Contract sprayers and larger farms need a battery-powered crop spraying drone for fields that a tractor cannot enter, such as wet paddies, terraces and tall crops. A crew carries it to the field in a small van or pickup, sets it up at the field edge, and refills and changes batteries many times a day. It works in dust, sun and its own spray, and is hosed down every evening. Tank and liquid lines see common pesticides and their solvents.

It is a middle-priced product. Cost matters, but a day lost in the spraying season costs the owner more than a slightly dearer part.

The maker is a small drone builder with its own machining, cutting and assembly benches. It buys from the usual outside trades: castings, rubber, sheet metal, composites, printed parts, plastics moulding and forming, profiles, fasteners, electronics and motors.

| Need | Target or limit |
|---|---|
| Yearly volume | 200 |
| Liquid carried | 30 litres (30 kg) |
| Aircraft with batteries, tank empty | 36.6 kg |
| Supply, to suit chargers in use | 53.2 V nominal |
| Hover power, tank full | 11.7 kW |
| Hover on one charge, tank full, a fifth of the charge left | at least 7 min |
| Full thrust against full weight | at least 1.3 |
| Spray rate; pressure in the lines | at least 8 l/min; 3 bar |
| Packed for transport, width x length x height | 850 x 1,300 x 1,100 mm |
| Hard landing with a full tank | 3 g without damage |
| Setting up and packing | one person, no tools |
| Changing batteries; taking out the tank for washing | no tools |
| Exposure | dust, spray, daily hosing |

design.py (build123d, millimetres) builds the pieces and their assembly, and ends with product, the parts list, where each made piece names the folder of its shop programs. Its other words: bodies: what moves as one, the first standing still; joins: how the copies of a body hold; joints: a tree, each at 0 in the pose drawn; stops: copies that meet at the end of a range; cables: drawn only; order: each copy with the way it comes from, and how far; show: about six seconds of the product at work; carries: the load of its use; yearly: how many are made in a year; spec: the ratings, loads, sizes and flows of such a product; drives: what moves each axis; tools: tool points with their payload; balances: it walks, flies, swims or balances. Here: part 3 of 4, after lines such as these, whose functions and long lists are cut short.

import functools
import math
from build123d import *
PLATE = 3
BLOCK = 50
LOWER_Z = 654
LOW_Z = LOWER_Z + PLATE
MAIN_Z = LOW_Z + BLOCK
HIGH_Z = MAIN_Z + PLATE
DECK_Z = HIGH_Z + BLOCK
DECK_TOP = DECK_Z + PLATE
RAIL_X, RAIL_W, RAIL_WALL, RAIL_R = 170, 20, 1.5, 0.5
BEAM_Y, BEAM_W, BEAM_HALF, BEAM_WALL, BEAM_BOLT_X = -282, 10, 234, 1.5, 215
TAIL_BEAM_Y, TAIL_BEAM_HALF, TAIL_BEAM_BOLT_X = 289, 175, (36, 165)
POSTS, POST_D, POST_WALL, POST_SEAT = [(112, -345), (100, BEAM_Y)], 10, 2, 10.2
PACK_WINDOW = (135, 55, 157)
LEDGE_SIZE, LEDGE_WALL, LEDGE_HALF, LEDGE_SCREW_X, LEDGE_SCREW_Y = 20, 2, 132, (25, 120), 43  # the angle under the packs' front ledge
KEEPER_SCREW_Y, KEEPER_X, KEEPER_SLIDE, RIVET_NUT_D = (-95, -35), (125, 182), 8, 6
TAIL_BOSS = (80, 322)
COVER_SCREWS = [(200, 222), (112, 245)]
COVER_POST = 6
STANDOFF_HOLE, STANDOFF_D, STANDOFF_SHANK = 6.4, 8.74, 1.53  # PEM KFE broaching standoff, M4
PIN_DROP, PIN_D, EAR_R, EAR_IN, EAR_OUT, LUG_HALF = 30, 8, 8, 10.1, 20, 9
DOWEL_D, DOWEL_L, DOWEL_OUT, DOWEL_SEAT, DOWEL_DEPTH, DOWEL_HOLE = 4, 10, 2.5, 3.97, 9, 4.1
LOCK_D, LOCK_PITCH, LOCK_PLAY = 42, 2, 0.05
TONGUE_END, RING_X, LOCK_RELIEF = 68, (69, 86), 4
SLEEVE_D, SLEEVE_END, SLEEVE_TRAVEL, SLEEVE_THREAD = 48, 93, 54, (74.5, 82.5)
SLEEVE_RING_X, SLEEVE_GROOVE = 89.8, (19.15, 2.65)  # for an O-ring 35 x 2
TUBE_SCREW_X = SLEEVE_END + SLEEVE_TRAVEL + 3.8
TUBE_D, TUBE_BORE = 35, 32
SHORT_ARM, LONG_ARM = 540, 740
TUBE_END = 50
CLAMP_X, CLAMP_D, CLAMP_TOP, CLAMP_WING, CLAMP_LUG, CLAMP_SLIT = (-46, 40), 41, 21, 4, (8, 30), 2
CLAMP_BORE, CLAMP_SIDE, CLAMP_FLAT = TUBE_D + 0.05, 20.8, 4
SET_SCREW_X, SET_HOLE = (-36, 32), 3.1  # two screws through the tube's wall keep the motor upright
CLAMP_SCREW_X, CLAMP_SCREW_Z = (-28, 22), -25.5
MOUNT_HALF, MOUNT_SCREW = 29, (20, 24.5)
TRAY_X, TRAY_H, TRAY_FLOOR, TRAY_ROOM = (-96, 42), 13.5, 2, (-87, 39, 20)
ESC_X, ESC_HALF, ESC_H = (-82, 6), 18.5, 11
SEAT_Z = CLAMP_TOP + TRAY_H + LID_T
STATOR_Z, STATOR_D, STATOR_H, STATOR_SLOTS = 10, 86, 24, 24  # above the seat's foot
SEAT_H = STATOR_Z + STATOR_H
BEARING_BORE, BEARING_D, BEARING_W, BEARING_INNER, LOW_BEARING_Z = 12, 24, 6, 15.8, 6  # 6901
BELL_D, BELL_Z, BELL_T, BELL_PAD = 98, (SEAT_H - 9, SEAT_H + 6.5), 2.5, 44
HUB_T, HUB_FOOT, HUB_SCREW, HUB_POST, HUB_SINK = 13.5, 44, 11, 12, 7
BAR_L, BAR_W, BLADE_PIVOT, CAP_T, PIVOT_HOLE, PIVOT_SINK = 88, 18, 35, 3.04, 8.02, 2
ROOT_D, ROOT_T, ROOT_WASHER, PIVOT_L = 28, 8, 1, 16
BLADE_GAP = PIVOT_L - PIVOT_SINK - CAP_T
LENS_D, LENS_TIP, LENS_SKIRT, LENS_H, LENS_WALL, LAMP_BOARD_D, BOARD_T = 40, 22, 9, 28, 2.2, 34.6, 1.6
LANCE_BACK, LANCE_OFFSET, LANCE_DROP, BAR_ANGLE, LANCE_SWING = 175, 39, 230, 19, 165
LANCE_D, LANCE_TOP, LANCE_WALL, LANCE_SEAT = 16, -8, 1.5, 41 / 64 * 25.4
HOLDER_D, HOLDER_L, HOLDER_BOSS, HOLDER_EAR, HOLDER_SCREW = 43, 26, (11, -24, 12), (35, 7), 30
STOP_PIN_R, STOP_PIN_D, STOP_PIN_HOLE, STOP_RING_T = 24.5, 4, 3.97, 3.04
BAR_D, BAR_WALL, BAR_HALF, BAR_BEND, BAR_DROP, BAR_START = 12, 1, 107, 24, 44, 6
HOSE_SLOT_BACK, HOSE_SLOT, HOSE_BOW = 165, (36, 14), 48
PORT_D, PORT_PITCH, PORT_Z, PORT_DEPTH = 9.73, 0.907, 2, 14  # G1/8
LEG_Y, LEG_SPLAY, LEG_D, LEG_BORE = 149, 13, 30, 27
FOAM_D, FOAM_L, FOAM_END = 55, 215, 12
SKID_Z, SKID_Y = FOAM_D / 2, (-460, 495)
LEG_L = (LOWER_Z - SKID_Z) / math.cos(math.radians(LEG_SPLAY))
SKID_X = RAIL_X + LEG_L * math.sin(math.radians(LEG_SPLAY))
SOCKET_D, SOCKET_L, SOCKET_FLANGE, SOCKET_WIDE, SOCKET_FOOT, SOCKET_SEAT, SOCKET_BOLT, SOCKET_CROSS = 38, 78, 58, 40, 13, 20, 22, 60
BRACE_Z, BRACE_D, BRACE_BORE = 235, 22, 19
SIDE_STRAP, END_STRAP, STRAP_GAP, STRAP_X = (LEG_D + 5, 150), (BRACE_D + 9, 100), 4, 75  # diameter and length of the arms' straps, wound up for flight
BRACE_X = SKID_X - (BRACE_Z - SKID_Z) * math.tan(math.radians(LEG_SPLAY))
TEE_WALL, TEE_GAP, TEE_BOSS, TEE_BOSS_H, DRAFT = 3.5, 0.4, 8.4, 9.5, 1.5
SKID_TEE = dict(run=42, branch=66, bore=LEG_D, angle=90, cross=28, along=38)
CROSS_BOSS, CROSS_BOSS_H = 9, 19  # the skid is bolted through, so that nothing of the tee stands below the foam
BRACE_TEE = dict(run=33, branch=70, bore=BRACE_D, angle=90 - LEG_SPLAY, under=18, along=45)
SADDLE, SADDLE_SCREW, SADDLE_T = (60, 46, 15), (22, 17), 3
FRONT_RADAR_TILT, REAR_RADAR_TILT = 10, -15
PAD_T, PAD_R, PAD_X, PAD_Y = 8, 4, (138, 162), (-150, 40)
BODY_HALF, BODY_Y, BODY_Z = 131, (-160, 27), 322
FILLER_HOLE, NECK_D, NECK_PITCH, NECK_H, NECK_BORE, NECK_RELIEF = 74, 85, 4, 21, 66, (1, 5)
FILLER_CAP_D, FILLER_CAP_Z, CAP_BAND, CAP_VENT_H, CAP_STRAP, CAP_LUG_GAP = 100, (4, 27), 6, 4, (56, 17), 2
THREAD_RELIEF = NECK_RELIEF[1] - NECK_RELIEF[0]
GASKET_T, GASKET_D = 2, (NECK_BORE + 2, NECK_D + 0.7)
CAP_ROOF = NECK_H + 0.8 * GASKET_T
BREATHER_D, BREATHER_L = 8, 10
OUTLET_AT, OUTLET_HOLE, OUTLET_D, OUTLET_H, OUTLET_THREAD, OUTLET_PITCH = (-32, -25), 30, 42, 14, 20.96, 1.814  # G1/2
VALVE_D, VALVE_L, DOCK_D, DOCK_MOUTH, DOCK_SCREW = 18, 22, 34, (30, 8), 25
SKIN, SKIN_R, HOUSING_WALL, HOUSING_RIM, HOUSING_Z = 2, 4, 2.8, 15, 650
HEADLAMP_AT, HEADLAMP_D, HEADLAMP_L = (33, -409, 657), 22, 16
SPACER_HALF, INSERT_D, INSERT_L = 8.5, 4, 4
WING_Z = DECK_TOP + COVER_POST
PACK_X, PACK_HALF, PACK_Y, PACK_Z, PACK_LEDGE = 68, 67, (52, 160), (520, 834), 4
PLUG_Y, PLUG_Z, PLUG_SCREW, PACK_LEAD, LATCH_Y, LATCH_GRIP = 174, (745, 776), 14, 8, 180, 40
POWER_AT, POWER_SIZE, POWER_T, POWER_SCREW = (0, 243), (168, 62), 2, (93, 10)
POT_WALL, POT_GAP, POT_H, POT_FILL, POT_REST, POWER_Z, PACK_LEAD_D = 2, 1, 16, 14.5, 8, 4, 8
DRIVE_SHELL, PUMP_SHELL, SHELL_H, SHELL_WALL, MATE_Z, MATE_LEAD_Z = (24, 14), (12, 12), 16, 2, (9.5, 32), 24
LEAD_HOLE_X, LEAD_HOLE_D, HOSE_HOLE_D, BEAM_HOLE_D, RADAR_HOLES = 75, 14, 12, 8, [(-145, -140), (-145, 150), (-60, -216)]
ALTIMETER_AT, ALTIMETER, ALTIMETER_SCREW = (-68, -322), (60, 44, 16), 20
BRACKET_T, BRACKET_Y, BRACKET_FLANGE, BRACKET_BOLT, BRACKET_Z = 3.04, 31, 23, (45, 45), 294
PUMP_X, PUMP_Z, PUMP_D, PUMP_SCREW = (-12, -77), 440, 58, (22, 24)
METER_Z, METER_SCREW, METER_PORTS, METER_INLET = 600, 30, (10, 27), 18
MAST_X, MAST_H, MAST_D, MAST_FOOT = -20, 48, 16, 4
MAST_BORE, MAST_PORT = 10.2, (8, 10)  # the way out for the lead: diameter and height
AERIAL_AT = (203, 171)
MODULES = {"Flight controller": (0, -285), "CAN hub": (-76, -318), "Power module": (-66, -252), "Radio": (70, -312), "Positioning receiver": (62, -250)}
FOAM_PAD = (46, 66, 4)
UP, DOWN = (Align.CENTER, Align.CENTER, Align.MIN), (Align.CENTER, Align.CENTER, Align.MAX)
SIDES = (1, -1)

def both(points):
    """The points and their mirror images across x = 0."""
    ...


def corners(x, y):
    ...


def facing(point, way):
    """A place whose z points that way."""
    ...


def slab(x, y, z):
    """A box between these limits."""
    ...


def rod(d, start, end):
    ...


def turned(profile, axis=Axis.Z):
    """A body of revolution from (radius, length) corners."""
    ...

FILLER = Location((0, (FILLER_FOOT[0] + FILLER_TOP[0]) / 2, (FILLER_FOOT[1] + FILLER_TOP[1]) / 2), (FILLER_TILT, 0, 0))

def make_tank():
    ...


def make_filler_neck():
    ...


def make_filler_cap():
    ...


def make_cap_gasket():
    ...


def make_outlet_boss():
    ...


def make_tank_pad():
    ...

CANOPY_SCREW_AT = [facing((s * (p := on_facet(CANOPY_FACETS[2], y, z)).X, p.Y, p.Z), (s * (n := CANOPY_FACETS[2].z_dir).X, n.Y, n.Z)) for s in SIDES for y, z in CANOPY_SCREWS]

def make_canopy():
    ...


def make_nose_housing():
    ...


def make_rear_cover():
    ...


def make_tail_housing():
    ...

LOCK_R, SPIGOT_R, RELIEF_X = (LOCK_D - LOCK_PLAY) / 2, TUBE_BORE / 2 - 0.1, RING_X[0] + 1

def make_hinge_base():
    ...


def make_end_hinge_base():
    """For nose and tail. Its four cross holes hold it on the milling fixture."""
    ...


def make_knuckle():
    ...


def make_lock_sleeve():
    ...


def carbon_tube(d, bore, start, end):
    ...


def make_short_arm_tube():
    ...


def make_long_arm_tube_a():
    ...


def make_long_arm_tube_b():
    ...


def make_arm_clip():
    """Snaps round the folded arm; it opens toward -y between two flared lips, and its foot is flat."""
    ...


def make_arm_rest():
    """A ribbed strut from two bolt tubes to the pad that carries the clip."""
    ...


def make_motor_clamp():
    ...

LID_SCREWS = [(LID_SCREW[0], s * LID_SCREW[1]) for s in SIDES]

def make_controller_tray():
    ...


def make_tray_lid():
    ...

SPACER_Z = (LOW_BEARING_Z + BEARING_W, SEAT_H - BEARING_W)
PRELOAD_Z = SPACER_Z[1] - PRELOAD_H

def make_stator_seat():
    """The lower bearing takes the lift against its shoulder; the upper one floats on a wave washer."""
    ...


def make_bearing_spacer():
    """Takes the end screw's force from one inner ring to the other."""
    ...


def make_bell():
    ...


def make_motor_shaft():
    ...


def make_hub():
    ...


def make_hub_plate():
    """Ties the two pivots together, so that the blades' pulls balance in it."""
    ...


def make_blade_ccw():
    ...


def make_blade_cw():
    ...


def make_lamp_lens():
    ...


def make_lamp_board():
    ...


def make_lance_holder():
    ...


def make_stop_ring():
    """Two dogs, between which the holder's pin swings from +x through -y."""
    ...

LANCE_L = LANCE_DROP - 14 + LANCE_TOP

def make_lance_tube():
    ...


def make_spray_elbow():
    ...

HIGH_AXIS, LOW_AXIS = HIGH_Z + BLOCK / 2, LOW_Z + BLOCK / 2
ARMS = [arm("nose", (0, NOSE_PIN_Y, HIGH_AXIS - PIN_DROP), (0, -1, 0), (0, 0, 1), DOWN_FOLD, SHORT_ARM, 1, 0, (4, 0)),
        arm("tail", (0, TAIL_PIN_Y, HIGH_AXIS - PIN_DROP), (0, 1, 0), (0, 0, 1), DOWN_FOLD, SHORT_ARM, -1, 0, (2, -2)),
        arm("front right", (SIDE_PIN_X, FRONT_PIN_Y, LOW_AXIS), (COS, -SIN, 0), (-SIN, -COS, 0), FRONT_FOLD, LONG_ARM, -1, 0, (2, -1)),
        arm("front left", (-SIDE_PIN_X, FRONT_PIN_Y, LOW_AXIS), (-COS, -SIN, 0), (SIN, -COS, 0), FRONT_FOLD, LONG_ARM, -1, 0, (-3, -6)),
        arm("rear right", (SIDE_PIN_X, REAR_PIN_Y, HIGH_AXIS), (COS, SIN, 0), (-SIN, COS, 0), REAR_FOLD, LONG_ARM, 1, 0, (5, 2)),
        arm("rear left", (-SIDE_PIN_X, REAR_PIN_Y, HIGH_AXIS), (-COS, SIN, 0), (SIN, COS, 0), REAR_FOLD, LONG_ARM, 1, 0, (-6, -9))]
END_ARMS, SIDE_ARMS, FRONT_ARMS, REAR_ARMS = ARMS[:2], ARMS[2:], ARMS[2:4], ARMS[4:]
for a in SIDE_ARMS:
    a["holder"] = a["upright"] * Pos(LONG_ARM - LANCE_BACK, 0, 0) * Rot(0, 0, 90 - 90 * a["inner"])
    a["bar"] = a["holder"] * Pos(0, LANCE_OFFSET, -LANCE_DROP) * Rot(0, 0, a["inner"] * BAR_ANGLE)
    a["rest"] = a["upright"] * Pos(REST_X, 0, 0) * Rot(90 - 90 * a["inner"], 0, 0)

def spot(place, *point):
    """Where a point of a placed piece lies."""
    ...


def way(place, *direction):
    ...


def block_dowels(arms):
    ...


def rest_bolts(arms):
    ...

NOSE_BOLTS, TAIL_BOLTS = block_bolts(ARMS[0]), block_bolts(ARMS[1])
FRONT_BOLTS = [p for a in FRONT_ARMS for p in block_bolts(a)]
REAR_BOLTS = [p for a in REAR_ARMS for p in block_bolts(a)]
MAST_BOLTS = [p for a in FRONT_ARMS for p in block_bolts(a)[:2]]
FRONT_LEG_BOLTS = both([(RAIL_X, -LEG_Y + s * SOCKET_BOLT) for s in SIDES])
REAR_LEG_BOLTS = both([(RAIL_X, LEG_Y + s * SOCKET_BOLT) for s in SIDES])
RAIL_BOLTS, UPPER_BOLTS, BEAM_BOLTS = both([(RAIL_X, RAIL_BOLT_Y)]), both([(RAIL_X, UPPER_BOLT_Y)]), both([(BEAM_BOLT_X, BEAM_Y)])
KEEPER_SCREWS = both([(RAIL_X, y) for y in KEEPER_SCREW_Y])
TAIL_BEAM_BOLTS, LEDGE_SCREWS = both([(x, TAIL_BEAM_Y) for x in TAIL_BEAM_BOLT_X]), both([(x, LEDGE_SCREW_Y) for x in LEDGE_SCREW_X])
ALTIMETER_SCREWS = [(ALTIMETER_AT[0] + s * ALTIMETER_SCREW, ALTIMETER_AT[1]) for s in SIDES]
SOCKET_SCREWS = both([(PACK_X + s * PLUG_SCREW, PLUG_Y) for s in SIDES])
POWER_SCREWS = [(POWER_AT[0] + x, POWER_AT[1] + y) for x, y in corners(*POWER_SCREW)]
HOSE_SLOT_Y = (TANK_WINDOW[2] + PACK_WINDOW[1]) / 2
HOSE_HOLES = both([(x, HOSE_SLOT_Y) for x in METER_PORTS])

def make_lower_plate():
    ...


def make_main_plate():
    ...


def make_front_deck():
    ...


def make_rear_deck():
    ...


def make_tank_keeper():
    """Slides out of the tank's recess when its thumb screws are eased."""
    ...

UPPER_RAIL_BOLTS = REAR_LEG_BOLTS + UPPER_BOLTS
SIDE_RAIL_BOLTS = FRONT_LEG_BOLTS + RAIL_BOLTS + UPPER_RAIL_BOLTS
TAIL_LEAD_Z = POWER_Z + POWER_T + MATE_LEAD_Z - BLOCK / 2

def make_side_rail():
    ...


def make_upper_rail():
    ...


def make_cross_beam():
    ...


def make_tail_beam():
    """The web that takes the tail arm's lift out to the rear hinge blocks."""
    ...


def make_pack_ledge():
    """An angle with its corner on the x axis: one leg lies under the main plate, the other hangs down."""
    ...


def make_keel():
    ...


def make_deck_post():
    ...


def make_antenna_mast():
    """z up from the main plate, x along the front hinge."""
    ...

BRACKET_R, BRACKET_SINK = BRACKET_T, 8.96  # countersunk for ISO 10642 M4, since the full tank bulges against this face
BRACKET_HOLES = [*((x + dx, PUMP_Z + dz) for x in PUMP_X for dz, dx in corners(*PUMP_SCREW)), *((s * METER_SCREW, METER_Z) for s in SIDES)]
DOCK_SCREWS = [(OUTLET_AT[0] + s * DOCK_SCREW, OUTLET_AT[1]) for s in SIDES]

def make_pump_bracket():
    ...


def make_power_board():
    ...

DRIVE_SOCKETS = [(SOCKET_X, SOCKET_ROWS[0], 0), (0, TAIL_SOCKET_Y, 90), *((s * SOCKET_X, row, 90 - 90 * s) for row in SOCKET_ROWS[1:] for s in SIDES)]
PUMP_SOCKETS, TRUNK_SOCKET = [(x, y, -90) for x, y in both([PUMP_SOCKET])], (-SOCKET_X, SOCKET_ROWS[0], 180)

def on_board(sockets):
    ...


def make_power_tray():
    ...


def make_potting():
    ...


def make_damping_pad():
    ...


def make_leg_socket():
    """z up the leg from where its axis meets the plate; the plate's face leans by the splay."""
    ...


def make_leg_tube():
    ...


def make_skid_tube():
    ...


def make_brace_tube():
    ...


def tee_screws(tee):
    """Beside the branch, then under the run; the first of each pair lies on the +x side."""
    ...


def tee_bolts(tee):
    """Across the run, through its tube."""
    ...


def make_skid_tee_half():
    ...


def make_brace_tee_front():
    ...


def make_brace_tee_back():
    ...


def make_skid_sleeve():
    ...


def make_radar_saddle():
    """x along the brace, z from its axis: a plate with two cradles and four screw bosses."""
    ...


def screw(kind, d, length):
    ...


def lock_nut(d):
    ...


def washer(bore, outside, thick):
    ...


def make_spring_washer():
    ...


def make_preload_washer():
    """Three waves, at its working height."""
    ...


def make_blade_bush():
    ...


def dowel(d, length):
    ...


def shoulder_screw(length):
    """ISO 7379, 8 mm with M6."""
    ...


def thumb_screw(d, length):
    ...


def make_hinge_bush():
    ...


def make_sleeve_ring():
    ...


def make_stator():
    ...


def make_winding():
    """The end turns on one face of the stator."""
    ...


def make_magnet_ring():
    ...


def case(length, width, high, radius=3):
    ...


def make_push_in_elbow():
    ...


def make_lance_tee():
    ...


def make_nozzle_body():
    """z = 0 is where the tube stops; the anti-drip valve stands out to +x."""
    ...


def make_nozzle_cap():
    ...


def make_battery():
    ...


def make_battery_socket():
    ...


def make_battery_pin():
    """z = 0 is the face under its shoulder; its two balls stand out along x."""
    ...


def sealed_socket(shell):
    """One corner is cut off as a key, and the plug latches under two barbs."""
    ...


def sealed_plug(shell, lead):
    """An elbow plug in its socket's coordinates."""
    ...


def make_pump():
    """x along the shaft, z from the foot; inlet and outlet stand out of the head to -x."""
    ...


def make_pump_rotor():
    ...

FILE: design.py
def make_flow_meter():
    """Two channels, each with one inlet below and two outlets above; y is up, z from its back."""
    with BuildPart() as meter:
        add(slab((-36, 36), (-25, 25), (0, 18)))
        for x in (*METER_PORTS, *(-x for x in METER_PORTS)):
            add(rod(14, (x, 25, 9), (x, 33, 9)))
            add(rod(8.2, (x, 18, 9), (x, 33, 9)), mode=Mode.SUBTRACT)
        for s in SIDES:
            add(rod(14, (s * METER_INLET, -25, 9), (s * METER_INLET, -33, 9)))
            add(rod(8.2, (s * METER_INLET, -18, 9), (s * METER_INLET, -33, 9)), mode=Mode.SUBTRACT)
            add(rod(4, (s * METER_SCREW, 0, 0), (s * METER_SCREW, 0, 8)), mode=Mode.SUBTRACT)
    return meter.part


def make_outlet_valve():
    """G1/2 up into the boss; its poppet shuts when the spigot leaves the strainer."""
    r, thread = VALVE_D / 2, OUTLET_THREAD / 2
    return turned([(6, -VALVE_L), (r - 1.5, -VALVE_L), (r, 2 - VALVE_L), (r, -4), (14, -4), (14, 0), (thread, 0), (thread, 12), (6, 12)])


def make_outlet_strainer():
    """z = 0 lies under the bracket's shelf, through which its funnel rises; two hose ports toward +y."""
    (mouth, high), seat = DOCK_MOUTH, VALVE_D / 2 + 0.02
    with BuildPart() as strainer:
        with BuildSketch():
            SlotCenterToCenter(2 * DOCK_SCREW, 12)
            with Locations(*both([(DOCK_SCREW, 0)])):
                Circle(2, mode=Mode.SUBTRACT)
        extrude(amount=-8)
        add(turned([(0, -23), (17, -23), (19, -21), (19, 0), (DOCK_D / 2, 0), (DOCK_D / 2, high), (0, high)]))
        add(turned([(0, -20), (seat, -20), (seat, 0), (mouth / 2, high), (0, high)]), mode=Mode.SUBTRACT)
        for s in SIDES:
            add(rod(17, (s * 10, 12, -13), (s * 10, 28, -13)))
            add(rod(12.2, (s * 10, 16, -13), (s * 10, 28, -13)), mode=Mode.SUBTRACT)
            add(rod(8, (s * 5, 0, -13), (s * 10, 17, -13)), mode=Mode.SUBTRACT)
    return strainer.part


def make_filler_screen():
    r = NECK_BORE / 2
    with BuildPart() as screen:
        add(turned([(0, -60), (r - 6, -60), (r - 0.3, -3.5), (r - 0.3, -2), (r + 1.7, -2), (r + 1.7, -0.4), (r - 1.5, -0.4), (r - 7, -59), (0, -59)]))
        with PolarLocations(15, 6):
            Cylinder(5, 130, mode=Mode.SUBTRACT)
    return screen.part


def make_breather():
    return turned([(2, -BREATHER_L), (BREATHER_D / 2, -BREATHER_L), (BREATHER_D / 2, 0), (6.5, 0), (6.5, 2), (5.5, 3), (2, 3)])


def radar_holes():
    with BuildPart() as holes:
        with Locations(*corners(*SADDLE_SCREW)):
            Cylinder(2, 8, align=UP)
    return holes.part


def make_front_radar():
    with BuildPart() as radar:
        with Locations((0, -6)):
            add(case(112, 70, 40, 8))
        add(radar_holes(), mode=Mode.SUBTRACT)
    return radar.part


def make_rear_radar():
    with BuildPart() as radar:
        add(case(80, 50, 22, 5))
        with Locations((0, 0, 20)):
            add(case(112, 92, 14, 6))
        with Locations((0, 16, 34)):
            Cylinder(22, 30, align=UP)
        add(radar_holes(), mode=Mode.SUBTRACT)
    return radar.part


def make_altimeter():
    with BuildPart() as radar:
        add(case(*ALTIMETER, 5))
        with Locations(*both([(ALTIMETER_SCREW, 0)])):
            Cylinder(2, 8, align=UP, mode=Mode.SUBTRACT)
    return radar.part


def make_radio():
    with BuildPart() as radio:
        add(case(48, 62, 20))
        with Locations((0, 0, 20)):
            Cylinder(16, 4, align=DOWN, mode=Mode.SUBTRACT)
            Cylinder(6, 4, align=DOWN)
            with PolarLocations(10, 7):
                Box(11, 1, 4, align=DOWN)
    return radio.part


def make_antenna():
    return turned([(0, -14), (5, -14), (5, 0), (9.5, 0), (9.5, 43), (8, 45), (0, 45)])


def make_aerial():
    return turned([(0, -82), (7, -82), (8, -80), (10, -6), (10, 0), (3, 0), (3, 12), (0, 12)])


def make_headlamp():
    r = HEADLAMP_D / 2
    return turned([(0, 0), (r, 0), (r, HEADLAMP_L), (r - 2, HEADLAMP_L), (r - 4, HEADLAMP_L - 3), (0, HEADLAMP_L - 1)])


def grommet(hole, length):
    """z = 0 is the face under its collar."""
    r = hole / 2
    return turned([(r - 1.2, -length - 1), (r - 0.4, -length - 1), (r, -length), (r, 0), (r + 1.5, 0), (r + 1.5, 1.2), (r - 1.2, 1.2)])


def make_slot_grommet():
    """Lines the hose's slot, on the +y side of a tube along x."""
    with BuildPart() as edging:
        add(carbon_tube(TUBE_D + 1.6, TUBE_BORE - 1.6, -HOSE_SLOT[0], HOSE_SLOT[0]))
        with BuildSketch(Plane.XZ):
            SlotOverall(*HOSE_SLOT)
            SlotOverall(*(v - 3 for v in HOSE_SLOT), mode=Mode.SUBTRACT)
        extrude(amount=-TUBE_D, mode=Mode.INTERSECT)
    return edging.part


def make_beam_plug():
    with BuildPart() as plug:
        add(slab((-BEAM_W / 2, BEAM_W / 2), (0, 2.5), (-BLOCK / 2, BLOCK / 2)))
        wall = BEAM_WALL - 0.04  # its ribs press on the tube
        add(slab((wall - BEAM_W / 2, BEAM_W / 2 - wall), (-10, 0), (wall - BLOCK / 2, BLOCK / 2 - wall)))
    return plug.part


def standoff():
    """z = 0 is the plate's face, into which its knurled shank is pressed."""
    return turned([(2, -STANDOFF_SHANK), (STANDOFF_HOLE / 2, -STANDOFF_SHANK), (STANDOFF_HOLE / 2, 0), (STANDOFF_D / 2, 0), (STANDOFF_D / 2, COVER_POST), (2, COVER_POST)])


def make_insert():
    return turned([(1.5, -INSERT_L), (INSERT_D / 2, -INSERT_L), (INSERT_D / 2, 0), (1.5, 0)])


def make_rivet_nut():
    """z = 0 is the face under its head."""
    r = RIVET_NUT_D / 2  # the collar that setting folds up behind the wall is left out
    return turned([(2, -10), (r - 0.4, -10), (r, -9.6), (r, 0), (3.45, 0), (3.45, 0.5), (2.35, 0.5), (2.35, -5.5), (2, -5.5)])


def make_sunk_screw():
    """ISO 10642 M4 x 10."""
    with BuildPart() as part:
        add(turned([(0, -10), (1.6, -10), (2, -9.6), (2, -2.48), (BRACKET_SINK / 2, 0), (0, 0)]))
        with BuildSketch():
            RegularPolygon(1.25, 6, major_radius=False)
        extrude(amount=-1.6, mode=Mode.SUBTRACT)
    return part.part


# ---------------------------------------------------------------- Places

FLIP, ALONG_X = Rot(180, 0, 0), Rot(0, 90, 0)
LEGS = [Pos(s * RAIL_X, y, LOWER_Z) * Rot(0, 0, 90 - 90 * s) * Rot(0, -LEG_SPLAY, 0) for s in SIDES for y in (-LEG_Y, LEG_Y)]
SKID_TEES = [leg * Pos(0, 0, -LEG_L) * Location(Plane.YZ) for leg in LEGS]
BRACE_TEES = [leg * Location(Plane((0, 0, (BRACE_Z - LOWER_Z) / math.cos(math.radians(LEG_SPLAY))), x_dir=(0, 0, 1), z_dir=(0, -1, 0))) for leg in LEGS]
RADARS = [Pos(0, -LEG_Y, BRACE_Z) * Rot(90 + FRONT_RADAR_TILT, 0, 0), Pos(0, LEG_Y, BRACE_Z) * Rot(0, 0, 180) * Rot(90 - REAR_RADAR_TILT, 0, 0)]
PUMPS = [Location(Plane((x, BRACKET_Y + BRACKET_T, PUMP_Z), x_dir=(0, 0, 1), z_dir=(0, 1, 0))) for x in PUMP_X]
METER = Location(Plane((0, BRACKET_Y + BRACKET_T, METER_Z), x_dir=(-1, 0, 0), z_dir=(0, 1, 0)))
STRAINER, POWER = Pos(*OUTLET_AT, BRACKET_Z), Pos(*POWER_AT, HIGH_Z)
DRIVE_PLUGS, PUMP_PLUGS, TRUNK_PLUGS = ([POWER * place for place in on_board(sockets)] for sockets in (DRIVE_SOCKETS, PUMP_SOCKETS, [TRUNK_SOCKET]))
MASTS = [Location(Plane((*spot(a["root"], MAST_X, 0, 0)[:2], HIGH_Z), x_dir=way(a["root"], 1, 0, 0), z_dir=(0, 0, 1))) for a in FRONT_ARMS]
PINS = [a["root"] * Pos(0, 0, -PIN_DROP) * Rot(-90 if a["axis"].Z > -0.5 else 90, 0, 0) for a in ARMS]
ELBOWS = [a["holder"] * Pos(0, LANCE_OFFSET + HOLDER_BOSS[0], PORT_Z) * Rot(-90, 0, 0) * Rot(0, 0, 90 + 90 * a["inner"]) for a in SIDE_ARMS]
BARS = [a["bar"] * Rot(0, 0, turn) for a in SIDE_ARMS for turn in (0, 180)]
ROOTS = [root for a in ARMS for root in a["roots"]]
HUB_TOP = BELL_Z[1] + HUB_T
SHORT_BOLTS = [*(p for p in FRONT_BOLTS if p not in MAST_BOLTS), *RAIL_BOLTS, *BEAM_BOLTS, *rest_bolts(FRONT_ARMS)]
DECK_BOLTS = [*TAIL_BOLTS, *REAR_BOLTS, *TAIL_BEAM_BOLTS, *both([TAIL_BOSS])]
LONG_BOLTS = [*NOSE_BOLTS, *both(POSTS), *UPPER_BOLTS]


def placed(piece, places):
    return [place * piece for place in places]


def on_arms(frame, *local, arms=ARMS):
    """These places in that frame of every arm."""
    return [a[frame] * place for a in arms for place in local or [Location()]]


def at_level(z, points, turn=Location()):
    return [Pos(x, y, z) * turn for x, y in points]


if __name__ == "__main__":
    assembly = Compound(children=[
        Pos(0, 0, LOWER_Z) * make_lower_plate(),  # Lower plate-1
        Pos(0, 0, MAIN_Z) * make_main_plate(),  # Main plate-1
        Pos(0, 0, DECK_Z) * make_front_deck(),  # Front deck-1
        Pos(0, 0, DECK_Z) * make_rear_deck(),  # Rear deck-1
        *placed(make_side_rail(), at_level(LOW_AXIS, both([(RAIL_X, 0)]))),  # Side rail
        *placed(make_upper_rail(), at_level(HIGH_AXIS, both([(RAIL_X, 0)]))),  # Upper rail
        Pos(0, BEAM_Y, LOW_AXIS) * Rot(0, 0, 90) * make_cross_beam(),  # Cross beam-1
        *placed(make_beam_plug(), [Pos(s * BEAM_HALF, BEAM_Y, LOW_AXIS) * Rot(0, 0, -90 * s) for s in SIDES]),  # Beam plug
        *placed(grommet(BEAM_HOLE_D, BEAM_W), [facing((s * HEADLAMP_AT[0], BEAM_Y - BEAM_W / 2, LOW_AXIS), (0, -1, 0)) for s in SIDES]),  # Beam grommet
        *placed(grommet(LEAD_HOLE_D, PLATE), at_level(LOW_Z, both([(LEAD_HOLE_X, HOSE_SLOT_Y)]))),  # Plate grommet
        *placed(grommet(HOSE_HOLE_D, PLATE), at_level(LOW_Z, HOSE_HOLES)),  # Hose grommet
        *placed(grommet(BEAM_HOLE_D, PLATE), at_level(LOW_Z, RADAR_HOLES) + [mast * facing((-MAST_D / 2, 0, MAST_PORT[1]), (-1, 0, 0)) for mast in MASTS]),  # Lead grommet
        Pos(0, 0, LOW_AXIS) * make_keel(),  # Keel-1
        Pos(0, TAIL_BEAM_Y, HIGH_AXIS) * Rot(0, 0, 90) * make_tail_beam(),  # Tail beam-1
        facing((0, TAIL_BEAM_Y - BEAM_W / 2, HIGH_AXIS + TAIL_LEAD_Z), (0, -1, 0)) * grommet(LEAD_HOLE_D, BEAM_W),  # Tail grommet-1
        Pos(0, PACK_WINDOW[1], MAIN_Z) * FLIP * make_pack_ledge(),  # Pack ledge-1
        *placed(screw("ISO7380", 4, 12), at_level(HIGH_Z, LEDGE_SCREWS)),  # Ledge screw
        *placed(lock_nut(4), at_level(MAIN_Z - LEDGE_WALL, LEDGE_SCREWS, FLIP)),  # Ledge nut
        *placed(make_deck_post(), at_level(HIGH_Z, both(POSTS) + both([TAIL_BOSS])) + at_level(LOW_Z, both(POSTS[:1]) + SIDE_RAIL_BOLTS) + at_level(HIGH_Z, UPPER_RAIL_BOLTS)),  # Deck post
        *placed(make_arm_rest(), on_arms("rest", arms=SIDE_ARMS)),  # Arm rest
        *placed(make_arm_clip(), on_arms("rest", ALONG_X, arms=SIDE_ARMS)),  # Arm clip
        *placed(make_antenna_mast(), MASTS),  # Antenna mast
        *placed(screw("ISO4762", 5, 65), at_level(HIGH_Z, SHORT_BOLTS) + at_level(DECK_TOP, DECK_BOLTS) + at_level(HIGH_Z, FRONT_LEG_BOLTS)),  # Frame bolt
        *placed(screw("ISO4762", 5, 60), at_level(DECK_Z, rest_bolts(REAR_ARMS))),  # Rest bolt
        *placed(screw("ISO4762", 5, 70), at_level(HIGH_Z + MAST_FOOT, MAST_BOLTS)),  # Mast bolt
        *placed(screw("ISO4762", 5, 120), at_level(DECK_TOP, LONG_BOLTS + REAR_LEG_BOLTS)),  # Long bolt
        *placed(lock_nut(5), at_level(LOWER_Z, SHORT_BOLTS + MAST_BOLTS + LONG_BOLTS, FLIP) + at_level(MAIN_Z, DECK_BOLTS + rest_bolts(REAR_ARMS), FLIP)),  # Frame nut

        *placed(make_leg_socket(), LEGS),  # Leg socket
        *placed(make_leg_tube(), [leg * Pos(0, 0, -LEG_L) * Rot(0, -90, 0) for leg in LEGS]),  # Leg tube
        *placed(screw("ISO7380", 4, 45), [leg * Pos(0, SOCKET_D / 2, -SOCKET_CROSS) * Rot(-90, 0, 0) for leg in LEGS]),  # Leg screw
        *placed(lock_nut(4), [leg * Pos(0, -SOCKET_D / 2, -SOCKET_CROSS) * Rot(90, 0, 0) for leg in LEGS]),  # Leg nut
        *placed(make_brace_tube(), at_level(BRACE_Z, [(0, -LEG_Y), (0, LEG_Y)])),  # Brace tube
        *placed(washer(LEG_D, *SIDE_STRAP), [leg * Pos(0, 0, -SOCKET_L - STRAP_GAP - SIDE_STRAP[1]) for leg in LEGS]),  # Side strap
        *placed(washer(BRACE_D, *END_STRAP), at_level(BRACE_Z, [(STRAP_X, -LEG_Y), (STRAP_X, LEG_Y)], ALONG_X)),  # End strap
        *placed(make_brace_tee_front(), BRACE_TEES),  # Brace tee front
        *placed(make_brace_tee_back(), [tee * Rot(0, 180, 0) for tee in BRACE_TEES]),  # Brace tee back
        *placed(screw("TAPPING", 3.5, 19), [tee * Pos(x, y, TEE_BOSS_H) for tee in BRACE_TEES for x, y in tee_screws(BRACE_TEE)]),  # Brace tee screw
        *placed(make_skid_tube(), [Pos(s * SKID_X, 0, SKID_Z) * Rot(0, -s * LEG_SPLAY, 0) * Rot(0, 0, 90) for s in SIDES]),  # Skid tube
        *placed(make_skid_tee_half(), [tee * Rot(0, turn, 0) for tee in SKID_TEES for turn in (0, 180)]),  # Skid tee half
        *placed(screw("TAPPING", 3.5, 19), [tee * Rot(0, turn, 0) * Pos(x, y, TEE_BOSS_H) for tee in SKID_TEES for turn in (0, 180) for x, y in tee_screws(SKID_TEE)[::2]]),  # Skid tee screw

        *placed(screw("ISO7380", 4, 45), [tee * Pos(x, y, CROSS_BOSS_H) for tee in SKID_TEES for x, y in tee_bolts(SKID_TEE)]),  # Skid bolt
        *placed(lock_nut(4), [tee * Pos(x, y, -CROSS_BOSS_H) * FLIP for tee in SKID_TEES for x, y in tee_bolts(SKID_TEE)]),  # Skid nut
        *placed(make_skid_sleeve(), [facing((s * SKID_X, end - w * FOAM_L, SKID_Z), (0, w, 0)) for s in SIDES for end, w in zip(SKID_Y, (-1, 1))]),  # Skid sleeve
        *placed(make_radar_saddle(), [radar * Rot(turn, 0, 0) for radar in RADARS for turn in (0, 180)]),  # Radar saddle
        RADARS[0] * Pos(0, 0, SADDLE[2]) * make_front_radar(),  # Front radar-1
        RADARS[1] * Pos(0, 0, SADDLE[2]) * make_rear_radar(),  # Rear radar-1
        *placed(screw("ISO4762", 4, 35), [radar * Pos(x, y, -SADDLE[2]) * FLIP for radar in RADARS for x, y in corners(*SADDLE_SCREW)]),  # Radar screw
        Pos(*ALTIMETER_AT, LOWER_Z) * FLIP * make_altimeter(),  # Altimeter-1
        *placed(screw("ISO7380", 4, 10), at_level(LOW_Z, ALTIMETER_SCREWS)),  # Altimeter screw

        make_tank(),  # Tank-1
        FILLER * make_filler_neck(),  # Filler neck-1
        FILLER * Pos(0, 0, NECK_H) * make_filler_screen(),  # Filler screen-1
        FILLER * make_filler_cap(),  # Filler cap-1
        FILLER * Pos(0, 0, CAP_ROOF - GASKET_T) * make_cap_gasket(),  # Cap gasket-1
        FILLER * Pos(0, 0, FILLER_CAP_Z[1] + CAP_VENT_H) * make_breather(),  # Breather-1
        Pos(*OUTLET_AT, BODY_Z) * make_outlet_boss(),  # Outlet boss-1
        Pos(*OUTLET_AT, BODY_Z - OUTLET_H) * make_outlet_valve(),  # Outlet valve-1
        STRAINER * make_outlet_strainer(),  # Outlet strainer-1
        *placed(screw("ISO7380", 4, 10), at_level(BRACKET_Z + BRACKET_T, DOCK_SCREWS)),  # Strainer screw
        *placed(make_tank_pad(), at_level(HIGH_Z, both([(sum(PAD_X) / 2, sum(PAD_Y) / 2)]))),  # Tank pad
        *placed(make_tank_keeper(), [Pos(s * RAIL_X, sum(KEEPER_SCREW_Y) / 2, LOWER_Z - PLATE) * Rot(0, 0, 90 - 90 * s) for s in SIDES]),  # Tank keeper
        *placed(make_rivet_nut(), at_level(LOW_Z, KEEPER_SCREWS, FLIP)),  # Keeper nut
        *placed(thumb_screw(4, 16), at_level(LOWER_Z - PLATE, KEEPER_SCREWS, FLIP)),  # Keeper screw
        make_pump_bracket(),  # Pump bracket-1
        *placed(screw("ISO4762", 5, 16), at_level(LOW_Z, both([BRACKET_BOLT]))),  # Bracket bolt
        *placed(lock_nut(5), at_level(LOWER_Z - BRACKET_T, both([BRACKET_BOLT]), FLIP)),  # Bracket nut
        *placed(make_pump(), PUMPS),  # Pump
        *placed(make_pump_rotor(), PUMPS),  # Pump rotor
        METER * make_flow_meter(),  # Flow meter-1
        *placed(make_sunk_screw(), [facing((x, BRACKET_Y, z), (0, -1, 0)) for x, z in BRACKET_HOLES]),  # Pump screw

        make_nose_housing(),  # Nose housing-1
        make_canopy(),  # Canopy-1
        *placed(make_insert(), [at * Pos(0, 0, -SKIN) for at in CANOPY_SCREW_AT]),  # Canopy insert
        *placed(screw("ISO7380", 3, 6), CANOPY_SCREW_AT),  # Canopy screw
        *placed(make_headlamp(), [facing((x, y + HEADLAMP_L, z), (0, -1, 0)) for x, y, z in both([HEADLAMP_AT])]),  # Headlamp
        make_tail_housing(),  # Tail housing-1
        make_rear_cover(),  # Rear cover-1
        *placed(standoff(), at_level(DECK_TOP, both(COVER_SCREWS))),  # Cover post
        *placed(screw("ISO7380", 4, 8), at_level(WING_Z + SKIN, both(COVER_SCREWS))),  # Cover screw

        *placed(make_battery(), at_level(0, both([(PACK_X, 0)]))),  # Battery
        *placed(make_battery_socket(), at_level(HIGH_Z, both([(PACK_X, PLUG_Y)]))),  # Battery socket
        *placed(screw("ISO7380", 4, 10), at_level(MAIN_Z, SOCKET_SCREWS, FLIP)),  # Socket screw
        *placed(make_battery_pin(), at_level(PLUG_Z[1], both([(PACK_X, LATCH_Y)]))),  # Battery pin
        POWER * make_power_tray(),  # Power tray-1
        POWER * Pos(0, 0, POWER_Z) * make_power_board(),  # Power board-1
        POWER * make_potting(),  # Potting-1
        *placed(sealed_socket(DRIVE_SHELL), DRIVE_PLUGS),  # Drive socket
        *placed(sealed_plug(DRIVE_SHELL, 10), DRIVE_PLUGS),  # Drive plug
        *placed(sealed_socket(PUMP_SHELL), PUMP_PLUGS),  # Pump socket
        *placed(sealed_plug(PUMP_SHELL, 5), PUMP_PLUGS),  # Pump plug
        TRUNK_PLUGS[0] * sealed_socket(DRIVE_SHELL),  # Trunk socket-1
        TRUNK_PLUGS[0] * sealed_plug(DRIVE_SHELL, 7),  # Trunk plug-1
        *placed(standoff(), at_level(MAIN_Z, POWER_SCREWS, FLIP)),  # Board post
        *placed(screw("ISO4762", 4, 12), at_level(HIGH_Z + POWER_Z, POWER_SCREWS)),  # Board screw
        Pos(*MODULES["Flight controller"], DECK_TOP) * make_damping_pad(),  # Damping pad-1
        Pos(*MODULES["Flight controller"], DECK_TOP + FOAM_PAD[2]) * case(44, 64, 22),  # Flight controller-1
        Pos(*MODULES["CAN hub"], DECK_TOP) * case(56, 42, 14),  # CAN hub-1
        Pos(*MODULES["Power module"], DECK_TOP) * case(50, 32, 14),  # Power module-1
        Pos(*MODULES["Radio"], DECK_TOP) * make_radio(),  # Radio-1
        Pos(*MODULES["Positioning receiver"], DECK_TOP) * case(44, 30, 12),  # Positioning receiver-1
        *placed(make_antenna(), [mast * Pos(0, 0, MAST_H) for mast in MASTS]),  # Positioning antenna
        *placed(make_aerial(), at_level(MAIN_Z, both([AERIAL_AT]))),  # Radio aerial
        *placed(lock_nut(6), at_level(HIGH_Z, both([AERIAL_AT]))),  # Aerial nut

        *placed(make_end_hinge_base(), on_arms("root", arms=END_ARMS)),  # End hinge base
        *placed(make_hinge_base(), on_arms("root", arms=SIDE_ARMS)),  # Hinge base
        *placed(dowel(DOWEL_D, DOWEL_L), [Pos(x, y, (LOW_Z if a in FRONT_ARMS else HIGH_Z) - DOWEL_OUT) for a in ARMS for x, y in block_dowels([a])]),  # Hinge dowel
        *placed(shoulder_screw(2 * EAR_OUT), [pin * Pos(0, 0, -EAR_OUT) for pin in PINS]),  # Hinge pin
        *placed(lock_nut(6), [pin * Pos(0, 0, -EAR_OUT) * FLIP for pin in PINS]),  # Hinge nut
        *placed(make_knuckle(), on_arms("folded")),  # Knuckle
        *placed(make_hinge_bush(), on_arms("folded", *(Pos(0, s * LUG_HALF, -PIN_DROP) * Rot(-90 * s, 0, 0) for s in SIDES))),  # Hinge bush
        *placed(make_lock_sleeve(), on_arms("folded")),  # Lock sleeve
        *placed(make_sleeve_ring(), on_arms("folded", Pos(SLEEVE_RING_X, 0, 0) * ALONG_X)),  # Sleeve ring
        *placed(make_short_arm_tube(), on_arms("upright", arms=END_ARMS)),  # Short arm tube
        *placed(make_long_arm_tube_a(), [a["upright"] for a in SIDE_ARMS if a["inner"] > 0]),  # Long arm tube A
        *placed(make_long_arm_tube_b(), [a["upright"] for a in SIDE_ARMS if a["inner"] < 0]),  # Long arm tube B
        *placed(screw("ISO7380", 4, 6), on_arms("folded", *(Pos(TUBE_SCREW_X, s * TUBE_D / 2, 0) * Rot(-90 * s, 0, 0) for s in SIDES))),  # Tube screw
        *placed(make_slot_grommet(), [a["holder"] * Pos(-a["inner"] * HOSE_SLOT_BACK, 0, 0) for a in SIDE_ARMS]),  # Slot grommet

        *placed(make_motor_clamp(), on_arms("motor")),  # Motor clamp
        *placed(screw("ISO4762", 4, 16), on_arms("motor", *(Pos(x, CLAMP_LUG[0], CLAMP_SCREW_Z) * Rot(-90, 0, 0) for x in CLAMP_SCREW_X))),  # Clamp screw
        *placed(screw("ISO4762", 3, 5), on_arms("motor", *(Pos(x, CLAMP_SIDE, 0) * Rot(-90, 0, 0) for x in SET_SCREW_X))),  # Locating screw
        *placed(make_lamp_board(), on_arms("motor", Pos(TUBE_END, 0, 0) * ALONG_X)),  # Lamp board
        *placed(make_lamp_lens(), on_arms("motor", Pos(TUBE_END - LENS_SKIRT, 0, 0) * ALONG_X)),  # Lamp lens
        *placed(make_controller_tray(), on_arms("motor", Pos(0, 0, CLAMP_TOP))),  # Controller tray
        *placed(case(ESC_X[1] - ESC_X[0], 2 * ESC_HALF, ESC_H), on_arms("motor", Pos(sum(ESC_X) / 2, 0, CLAMP_TOP + TRAY_FLOOR))),  # Speed controller
        *placed(make_tray_lid(), on_arms("motor", Pos(0, 0, CLAMP_TOP + TRAY_H))),  # Tray lid
        *placed(screw("ISO7380", 3, 8), on_arms("motor", *at_level(SEAT_Z, LID_SCREWS))),  # Lid screw
        *placed(screw("ISO4762", 4, 25), on_arms("motor", *at_level(CLAMP_TOP - CLAMP_WING, corners(*MOUNT_SCREW), FLIP))),  # Motor screw
        *placed(make_stator_seat(), on_arms("seat")),  # Stator seat
        *placed(make_stator(), on_arms("seat")),  # Stator
        *placed(make_winding(), on_arms("seat", Pos(0, 0, SEAT_H), Pos(0, 0, STATOR_Z) * FLIP)),  # Winding
        *placed(washer(16.4, BEARING_D, BEARING_W), on_arms("seat", Pos(0, 0, LOW_BEARING_Z), Pos(0, 0, SEAT_H - BEARING_W))),  # Bearing outer ring
        *placed(washer(BEARING_BORE, BEARING_INNER, BEARING_W), on_arms("rotor", Pos(0, 0, LOW_BEARING_Z), Pos(0, 0, SEAT_H - BEARING_W))),  # Bearing inner ring
        *placed(make_preload_washer(), on_arms("seat", Pos(0, 0, PRELOAD_Z))),  # Preload washer
        *placed(make_bearing_spacer(), on_arms("rotor", Pos(0, 0, SPACER_Z[0]))),  # Bearing spacer
        *placed(make_bell(), on_arms("rotor")),  # Bell
        *placed(make_magnet_ring(), on_arms("rotor")),  # Magnet ring
        *placed(make_motor_shaft(), on_arms("rotor")),  # Motor shaft
        *placed(washer(5.3, 15, 1), on_arms("rotor", Pos(0, 0, LOW_BEARING_Z - 1))),  # Shaft washer
        *placed(screw("ISO7380", 5, 10), on_arms("rotor", Pos(0, 0, LOW_BEARING_Z - 1) * FLIP)),  # Shaft screw
        *placed(make_hub(), on_arms("rotor", Pos(0, 0, BELL_Z[1]))),  # Hub
        *placed(screw("ISO4762", 4, 12), on_arms("rotor", *at_level(HUB_TOP - HUB_SINK, corners(HUB_SCREW, HUB_SCREW)))),  # Hub screw
        *placed(make_hub_plate(), on_arms("rotor", Pos(0, 0, HUB_TOP + BLADE_GAP))),  # Hub plate
        *placed(screw("ISO7380", 5, 12), on_arms("rotor", Pos(0, 0, HUB_TOP + BLADE_GAP + CAP_T))),  # Plate screw
        *placed(washer(8.4, 16, ROOT_WASHER), [root * Pos(0, 0, z) for root in ROOTS for z in (-ROOT_T / 2 - ROOT_WASHER, ROOT_T / 2)]),  # Blade washer
        *placed(make_spring_washer(), [root * Pos(0, 0, ROOT_T / 2 + ROOT_WASHER) for root in ROOTS]),  # Spring washer
        *placed(shoulder_screw(PIVOT_L), [root * Pos(0, 0, -ROOT_T / 2 - ROOT_WASHER - PIVOT_SINK) for root in ROOTS]),  # Blade pivot
        *placed(make_blade_bush(), [root * Pos(0, 0, -ROOT_T / 2) for root in ROOTS]),  # Blade bush
        *placed(make_blade_ccw(), [b for a in ARMS if a["hand"] > 0 for b in a["blades"]]),  # Blade CCW
        *placed(make_blade_cw(), [b for a in ARMS if a["hand"] < 0 for b in a["blades"]]),  # Blade CW

        *placed(make_lance_holder(), on_arms("holder", arms=SIDE_ARMS)),  # Lance holder
        *placed(thumb_screw(4, 16), on_arms("holder", Pos(0, -HOLDER_SCREW, HOLDER_EAR[1]), arms=SIDE_ARMS)),  # Holder screw
        *placed(rod(STOP_PIN_D, (0, 0, 0), (0, 0, 32)), on_arms("holder", Pos(-16, STOP_PIN_R, 0) * ALONG_X, arms=REAR_ARMS)),  # Stop pin
        *placed(make_stop_ring(), on_arms("holder", *(Location(Plane.YZ.offset(x)) for x in (HOLDER_L / 2 + 0.1, -HOLDER_L / 2 - 0.1 - STOP_RING_T)), arms=REAR_ARMS)),  # Stop ring
        *placed(make_push_in_elbow(), ELBOWS),  # Hose elbow
        *placed(make_lance_tube(), on_arms("holder", Pos(0, LANCE_OFFSET, LANCE_TOP - LANCE_L), arms=SIDE_ARMS)),  # Lance tube
        *placed(make_lance_tee(), on_arms("bar", arms=SIDE_ARMS)),  # Lance tee
        *placed(make_spray_elbow(), BARS),  # Spray elbow
        *placed(make_nozzle_body(), [bar * Pos(BAR_HALF, 0, -BAR_DROP) for bar in BARS]),  # Nozzle body
        *placed(make_nozzle_cap(), [bar * Pos(BAR_HALF, 0, -BAR_DROP) for bar in BARS]),  # Nozzle cap
    ])


# ---------------------------------------------------------------- Product

BLACK, PLASTIC, CARBON, RED = "#17181a anodised", "#1c1c1e plastic", "#202124 plastic", "#d8140f plastic"
ALUMINIUM, PROFILE, LAMINATE = "aluminium 6061-T6", "aluminium 6063-T6", "phenolic laminate"
SHEET, SHAFT_STEEL = "aluminium 5052-H32", "stainless steel 420"
# 115 KV is 0.083 N m an ampere: the 6.6 N m of full thrust take 80 A, and 5000 rpm need 43.5 V and 4 V of drop, which a nearly empty pack still gives
MOTOR_RATED, MOTOR_PEAK, MOTOR_RPM, ROTOR_THRUST = 4.8, 7.0, 5000, 175
SLEEVE_TURNS = SLEEVE_TRAVEL / LOCK_PITCH * 360


def thread(male, d, pitch, start, end):
    return {"male": male, "d": d, "pitch": pitch, "from": list(start), "to": list(end)}


def made(name, material, finish, **more):
    return {name: {"folder": name.lower().replace(" ", "_"), "material": material, "finish": finish, **more}}


def bought(name, what, finish=None, material=None, grams=None, **more):
    return {name: {"bought": what, **{k: v for k, v in dict(finish=finish, material=material, grams=grams).items() if v}, **more}}


def screws(**kinds):
    return {name.replace("_", " "): {"bought": what, "finish": "blackened steel"} for name, what in kinds.items()}


def carbon(name, d, bore, length, more=""):
    return bought(name, f"roll-wrapped carbon fibre tube {d} x {bore}, cut to {length:.0f}{more}", CARBON, "carbon fibre composite", round(1.55e-3 * math.pi / 4 * (d * d - bore * bore) * length))


def shoulder(name, length, grams, grade="12.9", material="alloy steel 12.9"):
    return bought(name, f"shoulder screw 8 x {length}, M6, ISO 7379, {grade}", "blackened steel", material, grams, threads=[thread(True, 6, 1, (0, 0, -2.6), (0, 0, -11))])


def thumb(name, length, grams):
    return bought(name, f"knurled thumb screw M4 x {length}, with collar, head 16 x 9.5", "blackened steel", "stainless steel 303", grams, threads=[thread(True, 4, 0.7, (0, 0, 0), (0, 0, -length))])


def post(name):
    return bought(name, f"broaching standoff for laminate, knurled shank, M4 x {COVER_POST}", "stainless steel", "stainless steel 303", 2.4, threads=[thread(False, 4, 0.7, (0, 0, COVER_POST), (0, 0, -STANDOFF_SHANK))])


def connector(name, what, socket_grams, plug_grams):
    pair = f"keyed and latching IP67 connector, board socket and elbow plug, {what}"
    return {**bought(f"{name} socket", pair, PLASTIC, "PA6 and gilt copper", socket_grams), **bought(f"{name} plug", pair, PLASTIC, "PA6 and gilt copper", plug_grams)}


def tapped(points, depth=8):
    return [thread(False, 4, 0.7, (x, y, 0), (x, y, depth)) for x, y in points]


STATOR = "wound outrunner stator 86 x 24, 115 KV, 14S 53.2 V 4200 W peak"
PUMP = "brushless motor 14S 53.2 V 70 W with driver and diaphragm pump head, 5 l/min at 3 bar"
pieces = {}
for entry in [
    *(made(name, LAMINATE, CARBON) for name in ("Lower plate", "Main plate", "Front deck", "Rear deck", "Tank keeper")),
    *(made(name, PROFILE, BLACK) for name in ("Side rail", "Upper rail", "Cross beam", "Tail beam", "Pack ledge", "Keel", "Deck post", "Motor clamp", "Lance tube", "Spray elbow")),
    *(made(name, ALUMINIUM, BLACK) for name in ("Hinge base", "End hinge base", "Leg socket", "Controller tray", "Stator seat", "Bell", "Hub", "Lance holder", "Antenna mast")),
    made("Knuckle", ALUMINIUM, BLACK, threads=[thread(True, LOCK_D, LOCK_PITCH, (RELIEF_X + LOCK_RELIEF, 0, 0), (RING_X[1], 0, 0))]),
    made("Lock sleeve", ALUMINIUM, BLACK, threads=[thread(False, LOCK_D, LOCK_PITCH, (SLEEVE_THREAD[0], 0, 0), (SLEEVE_THREAD[1], 0, 0))]),
    *(made(name, SHEET, BLACK) for name in ("Tray lid", "Hub plate", "Stop ring", "Pump bracket")),
    *(made(name, "ASA", PLASTIC) for name in ("Nose housing", "Tail housing")),
    *(made(name, "PA6-GF30", PLASTIC) for name in ("Brace tee front", "Brace tee back", "Skid tee half", "Arm rest", "Radar saddle")),
    *(made(name, "PA6-GF30", "#3c3d40 plastic") for name in ("Blade CCW", "Blade CW")),
    *(made(name, "ASA", RED) for name in ("Canopy", "Rear cover")),
    *(made(name, "foam", "#353537 foam") for name in ("Skid sleeve", "Damping pad")),
    made("Tank", "HDPE", "#e4e4e4 plastic"),
    made("Filler neck", "HDPE", "#e4e4e4 plastic", threads=[thread(True, NECK_D, NECK_PITCH, (0, 0, NECK_RELIEF[1]), (0, 0, NECK_H))]),
    made("Filler cap", "PP", PLASTIC, threads=[thread(False, NECK_D, NECK_PITCH, (0, 0, FILLER_CAP_Z[0]), (0, 0, CAP_ROOF - THREAD_RELIEF))]),
    made("Outlet boss", "HDPE", "#e4e4e4 plastic"),
    made("Cap gasket", "rubber FKM", "black rubber"),
    made("Tank pad", "rubber EPDM", "black rubber"),
    made("Arm clip", "TPU", "black rubber"),  # Shore 55 D
    made("Motor shaft", SHAFT_STEEL, "stainless steel"),
    made("Bearing spacer", ALUMINIUM, "aluminium"),
    made("Power tray", "PA12", PLASTIC),
    made("Lamp lens", "PC", "#6cb83c plastic"),
    made("Lamp board", "FR4", "green"),
    made("Power board", "FR4", "green"),
    carbon("Short arm tube", TUBE_D, TUBE_BORE, SHORT_ARM + TUBE_END - RING_X[1], " and drilled"),
    carbon("Long arm tube A", TUBE_D, TUBE_BORE, LONG_ARM + TUBE_END - RING_X[1], " and drilled, hose slot left"),
    carbon("Long arm tube B", TUBE_D, TUBE_BORE, LONG_ARM + TUBE_END - RING_X[1], " and drilled, hose slot right"),
    carbon("Leg tube", LEG_D, LEG_BORE, LEG_L - SOCKET_SEAT - LEG_D / 2, " and drilled"),
    carbon("Skid tube", LEG_D, LEG_BORE, SKID_Y[1] - SKID_Y[0] - 2 * FOAM_END, " and drilled"),
    carbon("Brace tube", BRACE_D, BRACE_BORE, 2 * BRACE_X - 37),
    screws(Frame_bolt="ISO4762 M5x65", Mast_bolt="ISO4762 M5x70", Long_bolt="ISO4762 M5x120", Frame_nut="ISO7040 M5", Leg_screw="ISO7380 M4x45", Leg_nut="ISO10511 M4", Brace_tee_screw="TAPPING 3.5x19",
           Skid_tee_screw="TAPPING 3.5x19", Radar_screw="ISO4762 M4x35", Bracket_bolt="ISO4762 M5x16", Bracket_nut="ISO7040 M5", Pump_screw="ISO10642 M4x10",
           Canopy_screw="ISO7380 M3x6", Rest_bolt="ISO4762 M5x60", Cover_screw="ISO7380 M4x8", Socket_screw="ISO7380 M4x10", Board_screw="ISO4762 M4x12", Aerial_nut="ISO7040 M6",
           Hinge_nut="ISO7040 M6", Tube_screw="ISO7380 M4x6", Clamp_screw="ISO4762 M4x16", Lid_screw="ISO7380 M3x8", Motor_screw="ISO4762 M4x25", Shaft_screw="ISO7380 M5x10", Hub_screw="ISO4762 M4x12",
           Plate_screw="ISO7380 M5x12", Stop_pin="ISO2338 4x32", Hinge_dowel="ISO2338 4x10", Locating_screw="ISO4762 M3x5", Skid_bolt="ISO7380 M4x45", Skid_nut="ISO10511 M4",
           Ledge_screw="ISO7380 M4x12", Ledge_nut="ISO10511 M4", Strainer_screw="ISO7380 M4x10", Altimeter_screw="ISO7380 M4x10"),
    shoulder("Hinge pin", 2 * EAR_OUT, 23), shoulder("Blade pivot", PIVOT_L, 13.5, "A4-70", "stainless steel 316"), thumb("Holder screw", 16, 9), thumb("Keeper screw", 16, 9),
    post("Cover post"), post("Board post"),
    bought("Battery pin", "ball lock pin 6 x 40 with T handle and lanyard, stainless", PLASTIC, "stainless steel 304", 18),
    connector("Drive", "2 poles 60 A, 120 A peak, and 2 signal poles, 125 V", 9, 16), connector("Pump", "4 poles 5 A 125 V", 3, 6), connector("Trunk", "12 poles 3 A 125 V", 7, 13),
    bought("Potting", "polyurethane potting compound, poured", PLASTIC, "polyurethane resin", 100),
    bought("Blade bush", "sintered bronze bush 8 x 12 x 8", "bronze", "sintered bronze SINT-A50, oil-soaked", 3.3),
    bought("Preload washer", "wave spring washer for bearing 6901, 23.6 x 20.5 x 0.3, 35 N, free height 2.1", "steel", "spring steel", 0.25, flexible=True),
    bought("Slot grommet", "oval edge grommet 36 x 14", "black rubber", "TPE", 0.6),
    *(bought(name, "hook-and-loop strap 20 x 1200, back to back", PLASTIC, "PA6", 12) for name in ("Side strap", "End strap")),
    bought("Canopy insert", "INSERT M3x4"),
    bought("Keeper nut", "blind rivet nut M4, reduced head, sheet 0.5-3, steel", "zinc steel", "zinc steel", 1.1, threads=[thread(False, 4, 0.7, (0, 0, -5.5), (0, 0, -10))]),
    bought("Hinge bush", "flanged plain bush 8 x 10 x 7.5, flange 15, plastic", "dark grey plastic", "filled pa6 with solid lubricant", 0.45),
    bought("Sleeve ring", "ORING 35x2"),
    bought("Blade washer", "ptfe washer M8, 8.4 x 16 x 1", "#2a2a2c plastic", "ptfe", 0.3),
    bought("Spring washer", "curved spring washer 8.4 x 16 x 0.5, free height 1.7", "blackened steel", "spring steel", 0.6, flexible=True),
    bought("Shaft washer", "large or penny washer ISO7093 M5, 15 x 1, zinc steel", "zinc steel", "mild steel", 1.2),
    bought("Bearing outer ring", "BEARING 6901"), bought("Bearing inner ring", "BEARING 6901"),
    bought("Stator", STATOR, "steel", "laminated silicon steel and copper", 480), bought("Winding", STATOR, "copper", "copper", 40),
    bought("Magnet ring", "outrunner rotor ring 94 x 25, 28 neodymium magnets", "blackened steel", "steel ring with neodymium magnets", 176),
    bought("Speed controller", "potted field-oriented speed controller 14S 53.2 V 100 A peak, PWM input, plug-in lead, 12 V lamp output", PLASTIC, "potted electronics", 85),
    bought("Beam plug", "rectangular tube plug 50 x 10", PLASTIC, "LDPE", 3),
    *(bought(f"{name} grommet", f"push-in cable grommet, hole {hole}, {wall + 1} long", "black rubber", "TPE", 0.4)
      for name, hole, wall in (("Beam", BEAM_HOLE_D, BEAM_W), ("Tail", LEAD_HOLE_D, BEAM_W), ("Plate", LEAD_HOLE_D, PLATE), ("Hose", HOSE_HOLE_D, PLATE), ("Lead", BEAM_HOLE_D, PLATE))),
    bought("Front radar", "obstacle radar 24 GHz, CAN, 12 V 3 W, IP67", PLASTIC, "ABS", 190, threads=tapped(corners(*SADDLE_SCREW))),
    bought("Rear radar", "rear obstacle radar 24 GHz, CAN, 12 V 3 W, IP67", PLASTIC, "ABS", 200, threads=tapped(corners(*SADDLE_SCREW))),
    bought("Altimeter", "terrain-following radar altimeter 24 GHz, CAN, 12 V 1.5 W, IP67", PLASTIC, "ABS", 60, threads=tapped(both([(ALTIMETER_SCREW, 0)]))),
    bought("Filler screen", "tank filler strainer basket 66 x 60", "white plastic", "PP", 15),
    bought("Breather", "one-way tank breather valve M8 with sealing ring, 15 l/min at 10 mbar", PLASTIC, "PP", 2, threads=[thread(True, BREATHER_D, 1.25, (0, 0, 0), (0, 0, -BREATHER_L))]),
    bought("Outlet valve", "self-closing tank valve G1/2 with face seal, plug-in spigot 18 with O-ring", PLASTIC, "PP", 12, threads=[thread(True, OUTLET_THREAD, OUTLET_PITCH, (0, 0, 0), (0, 0, 12))]),
    bought("Outlet strainer", "tank outlet strainer with level switch, socket 18 for a self-closing valve, two 12 mm push-in ports", PLASTIC, "PP", 45, threads=tapped(both([(DOCK_SCREW, 0)]), -8)),
    bought("Pump", PUMP, PLASTIC, "PA6-GF30 and aluminium", 310, threads=tapped(corners(*PUMP_SCREW))), bought("Pump rotor", PUMP, "blackened steel", "steel", 80),
    bought("Flow meter", "two-channel turbine flow meter 12 V, CAN, 0.5 to 6 l/min, 8 mm push-in ports", PLASTIC, "acetal (POM)", 90, threads=tapped(both([(METER_SCREW, 0)]))),
    bought("Hose elbow", "push-in elbow G1/8 with captive sealing ring, 8 mm tube, 10 bar", PLASTIC, "brass and PBT", 14, threads=[thread(True, PORT_D, PORT_PITCH, (0, 0, 0), (0, 0, -6))]),
    bought("Lance tee", "reducing tee 12 x 16 x 12 with bonding sockets, 10 bar", PLASTIC, "PVC", 14),
    bought("Nozzle body", "anti-drip nozzle body, 12 mm bonding socket, M14 x 1.5 outlet", PLASTIC, "PVC", 11, threads=[thread(True, 14, 1.5, (0, 0, -12), (0, 0, -18))]),
    bought("Nozzle cap", "nozzle cap M14 x 1.5 with gasket and 110 degree flat-fan tip, 1.2 l/min at 3 bar", "#b81c22 plastic", "acetal (POM)", 6, threads=[thread(False, 14, 1.5, (0, 0, -12), (0, 0, -18))]),
    bought("Headlamp", "LED headlamp 22 mm, 12 V 2 W, IP67", "#55575a plastic", "aluminium and PC", 14),
    bought("Battery", "plug-in lithium-polymer battery 14S 53.2 V (60.9 full) 20 Ah, with protection, switch and thermistor", "#77797c plastic", "lithium-polymer cells in a PC case", 6300),
    bought("Battery socket", "anti-spark blind-mate battery socket 14S 300 A peak, with 25 mm2 leads", PLASTIC, "PA6 and gilt copper", 60, threads=tapped(both([(PLUG_SCREW, 0)]), 10)),
    bought("Flight controller", "agricultural flight controller with inertial sensors, 5 V 3 W", "#2c2d30 paint", "aluminium", 87),
    bought("CAN hub", "CAN hub with 12 ports, 12 V", PLASTIC, "ABS", 45),
    bought("Power module", "power module 14S 53.2 V to 12 V 4 A and 5 V 3 A, fused", PLASTIC, "aluminium", 45),
    bought("Radio", "radio link 2.4 GHz with fan, 12 V 4 W", PLASTIC, "aluminium", 74),
    bought("Positioning receiver", "dual-antenna RTK positioning receiver with compass, 5 V 1 W", PLASTIC, "ABS", 30),
    bought("Positioning antenna", "helical GNSS antenna 19 x 45", PLASTIC, "ABS", 16),
    bought("Radio aerial", "rod aerial 2.4 GHz, M6 stud", PLASTIC, "TPU", 18, threads=[thread(True, 6, 1, (0, 0, 0), (0, 0, 12))]),
]:
    pieces.update(entry)


def some(name, first, count=1):
    """So many copies of a piece, after the first ones."""
    return [f"{name}-{first + k + 1}" for k in range(count)]


def put(copies, source=None, travel=80, **more):
    return {"put": [copies] if isinstance(copies, str) else copies, **({"from": [round(v, 6) for v in source], "travel": travel} if source else {}), **more}


def group(name, *steps):
    return {"group": name, "steps": list(steps)}


def against(direction):
    return tuple(-v for v in direction)


ABOVE, BELOW, AHEAD, BEHIND = (0, 0, 1), (0, 0, -1), (0, -1, 0), (0, 1, 0)
bodies, joins, joints, stops, drives, arm_steps = {"frame": []}, [], [], [], [], []
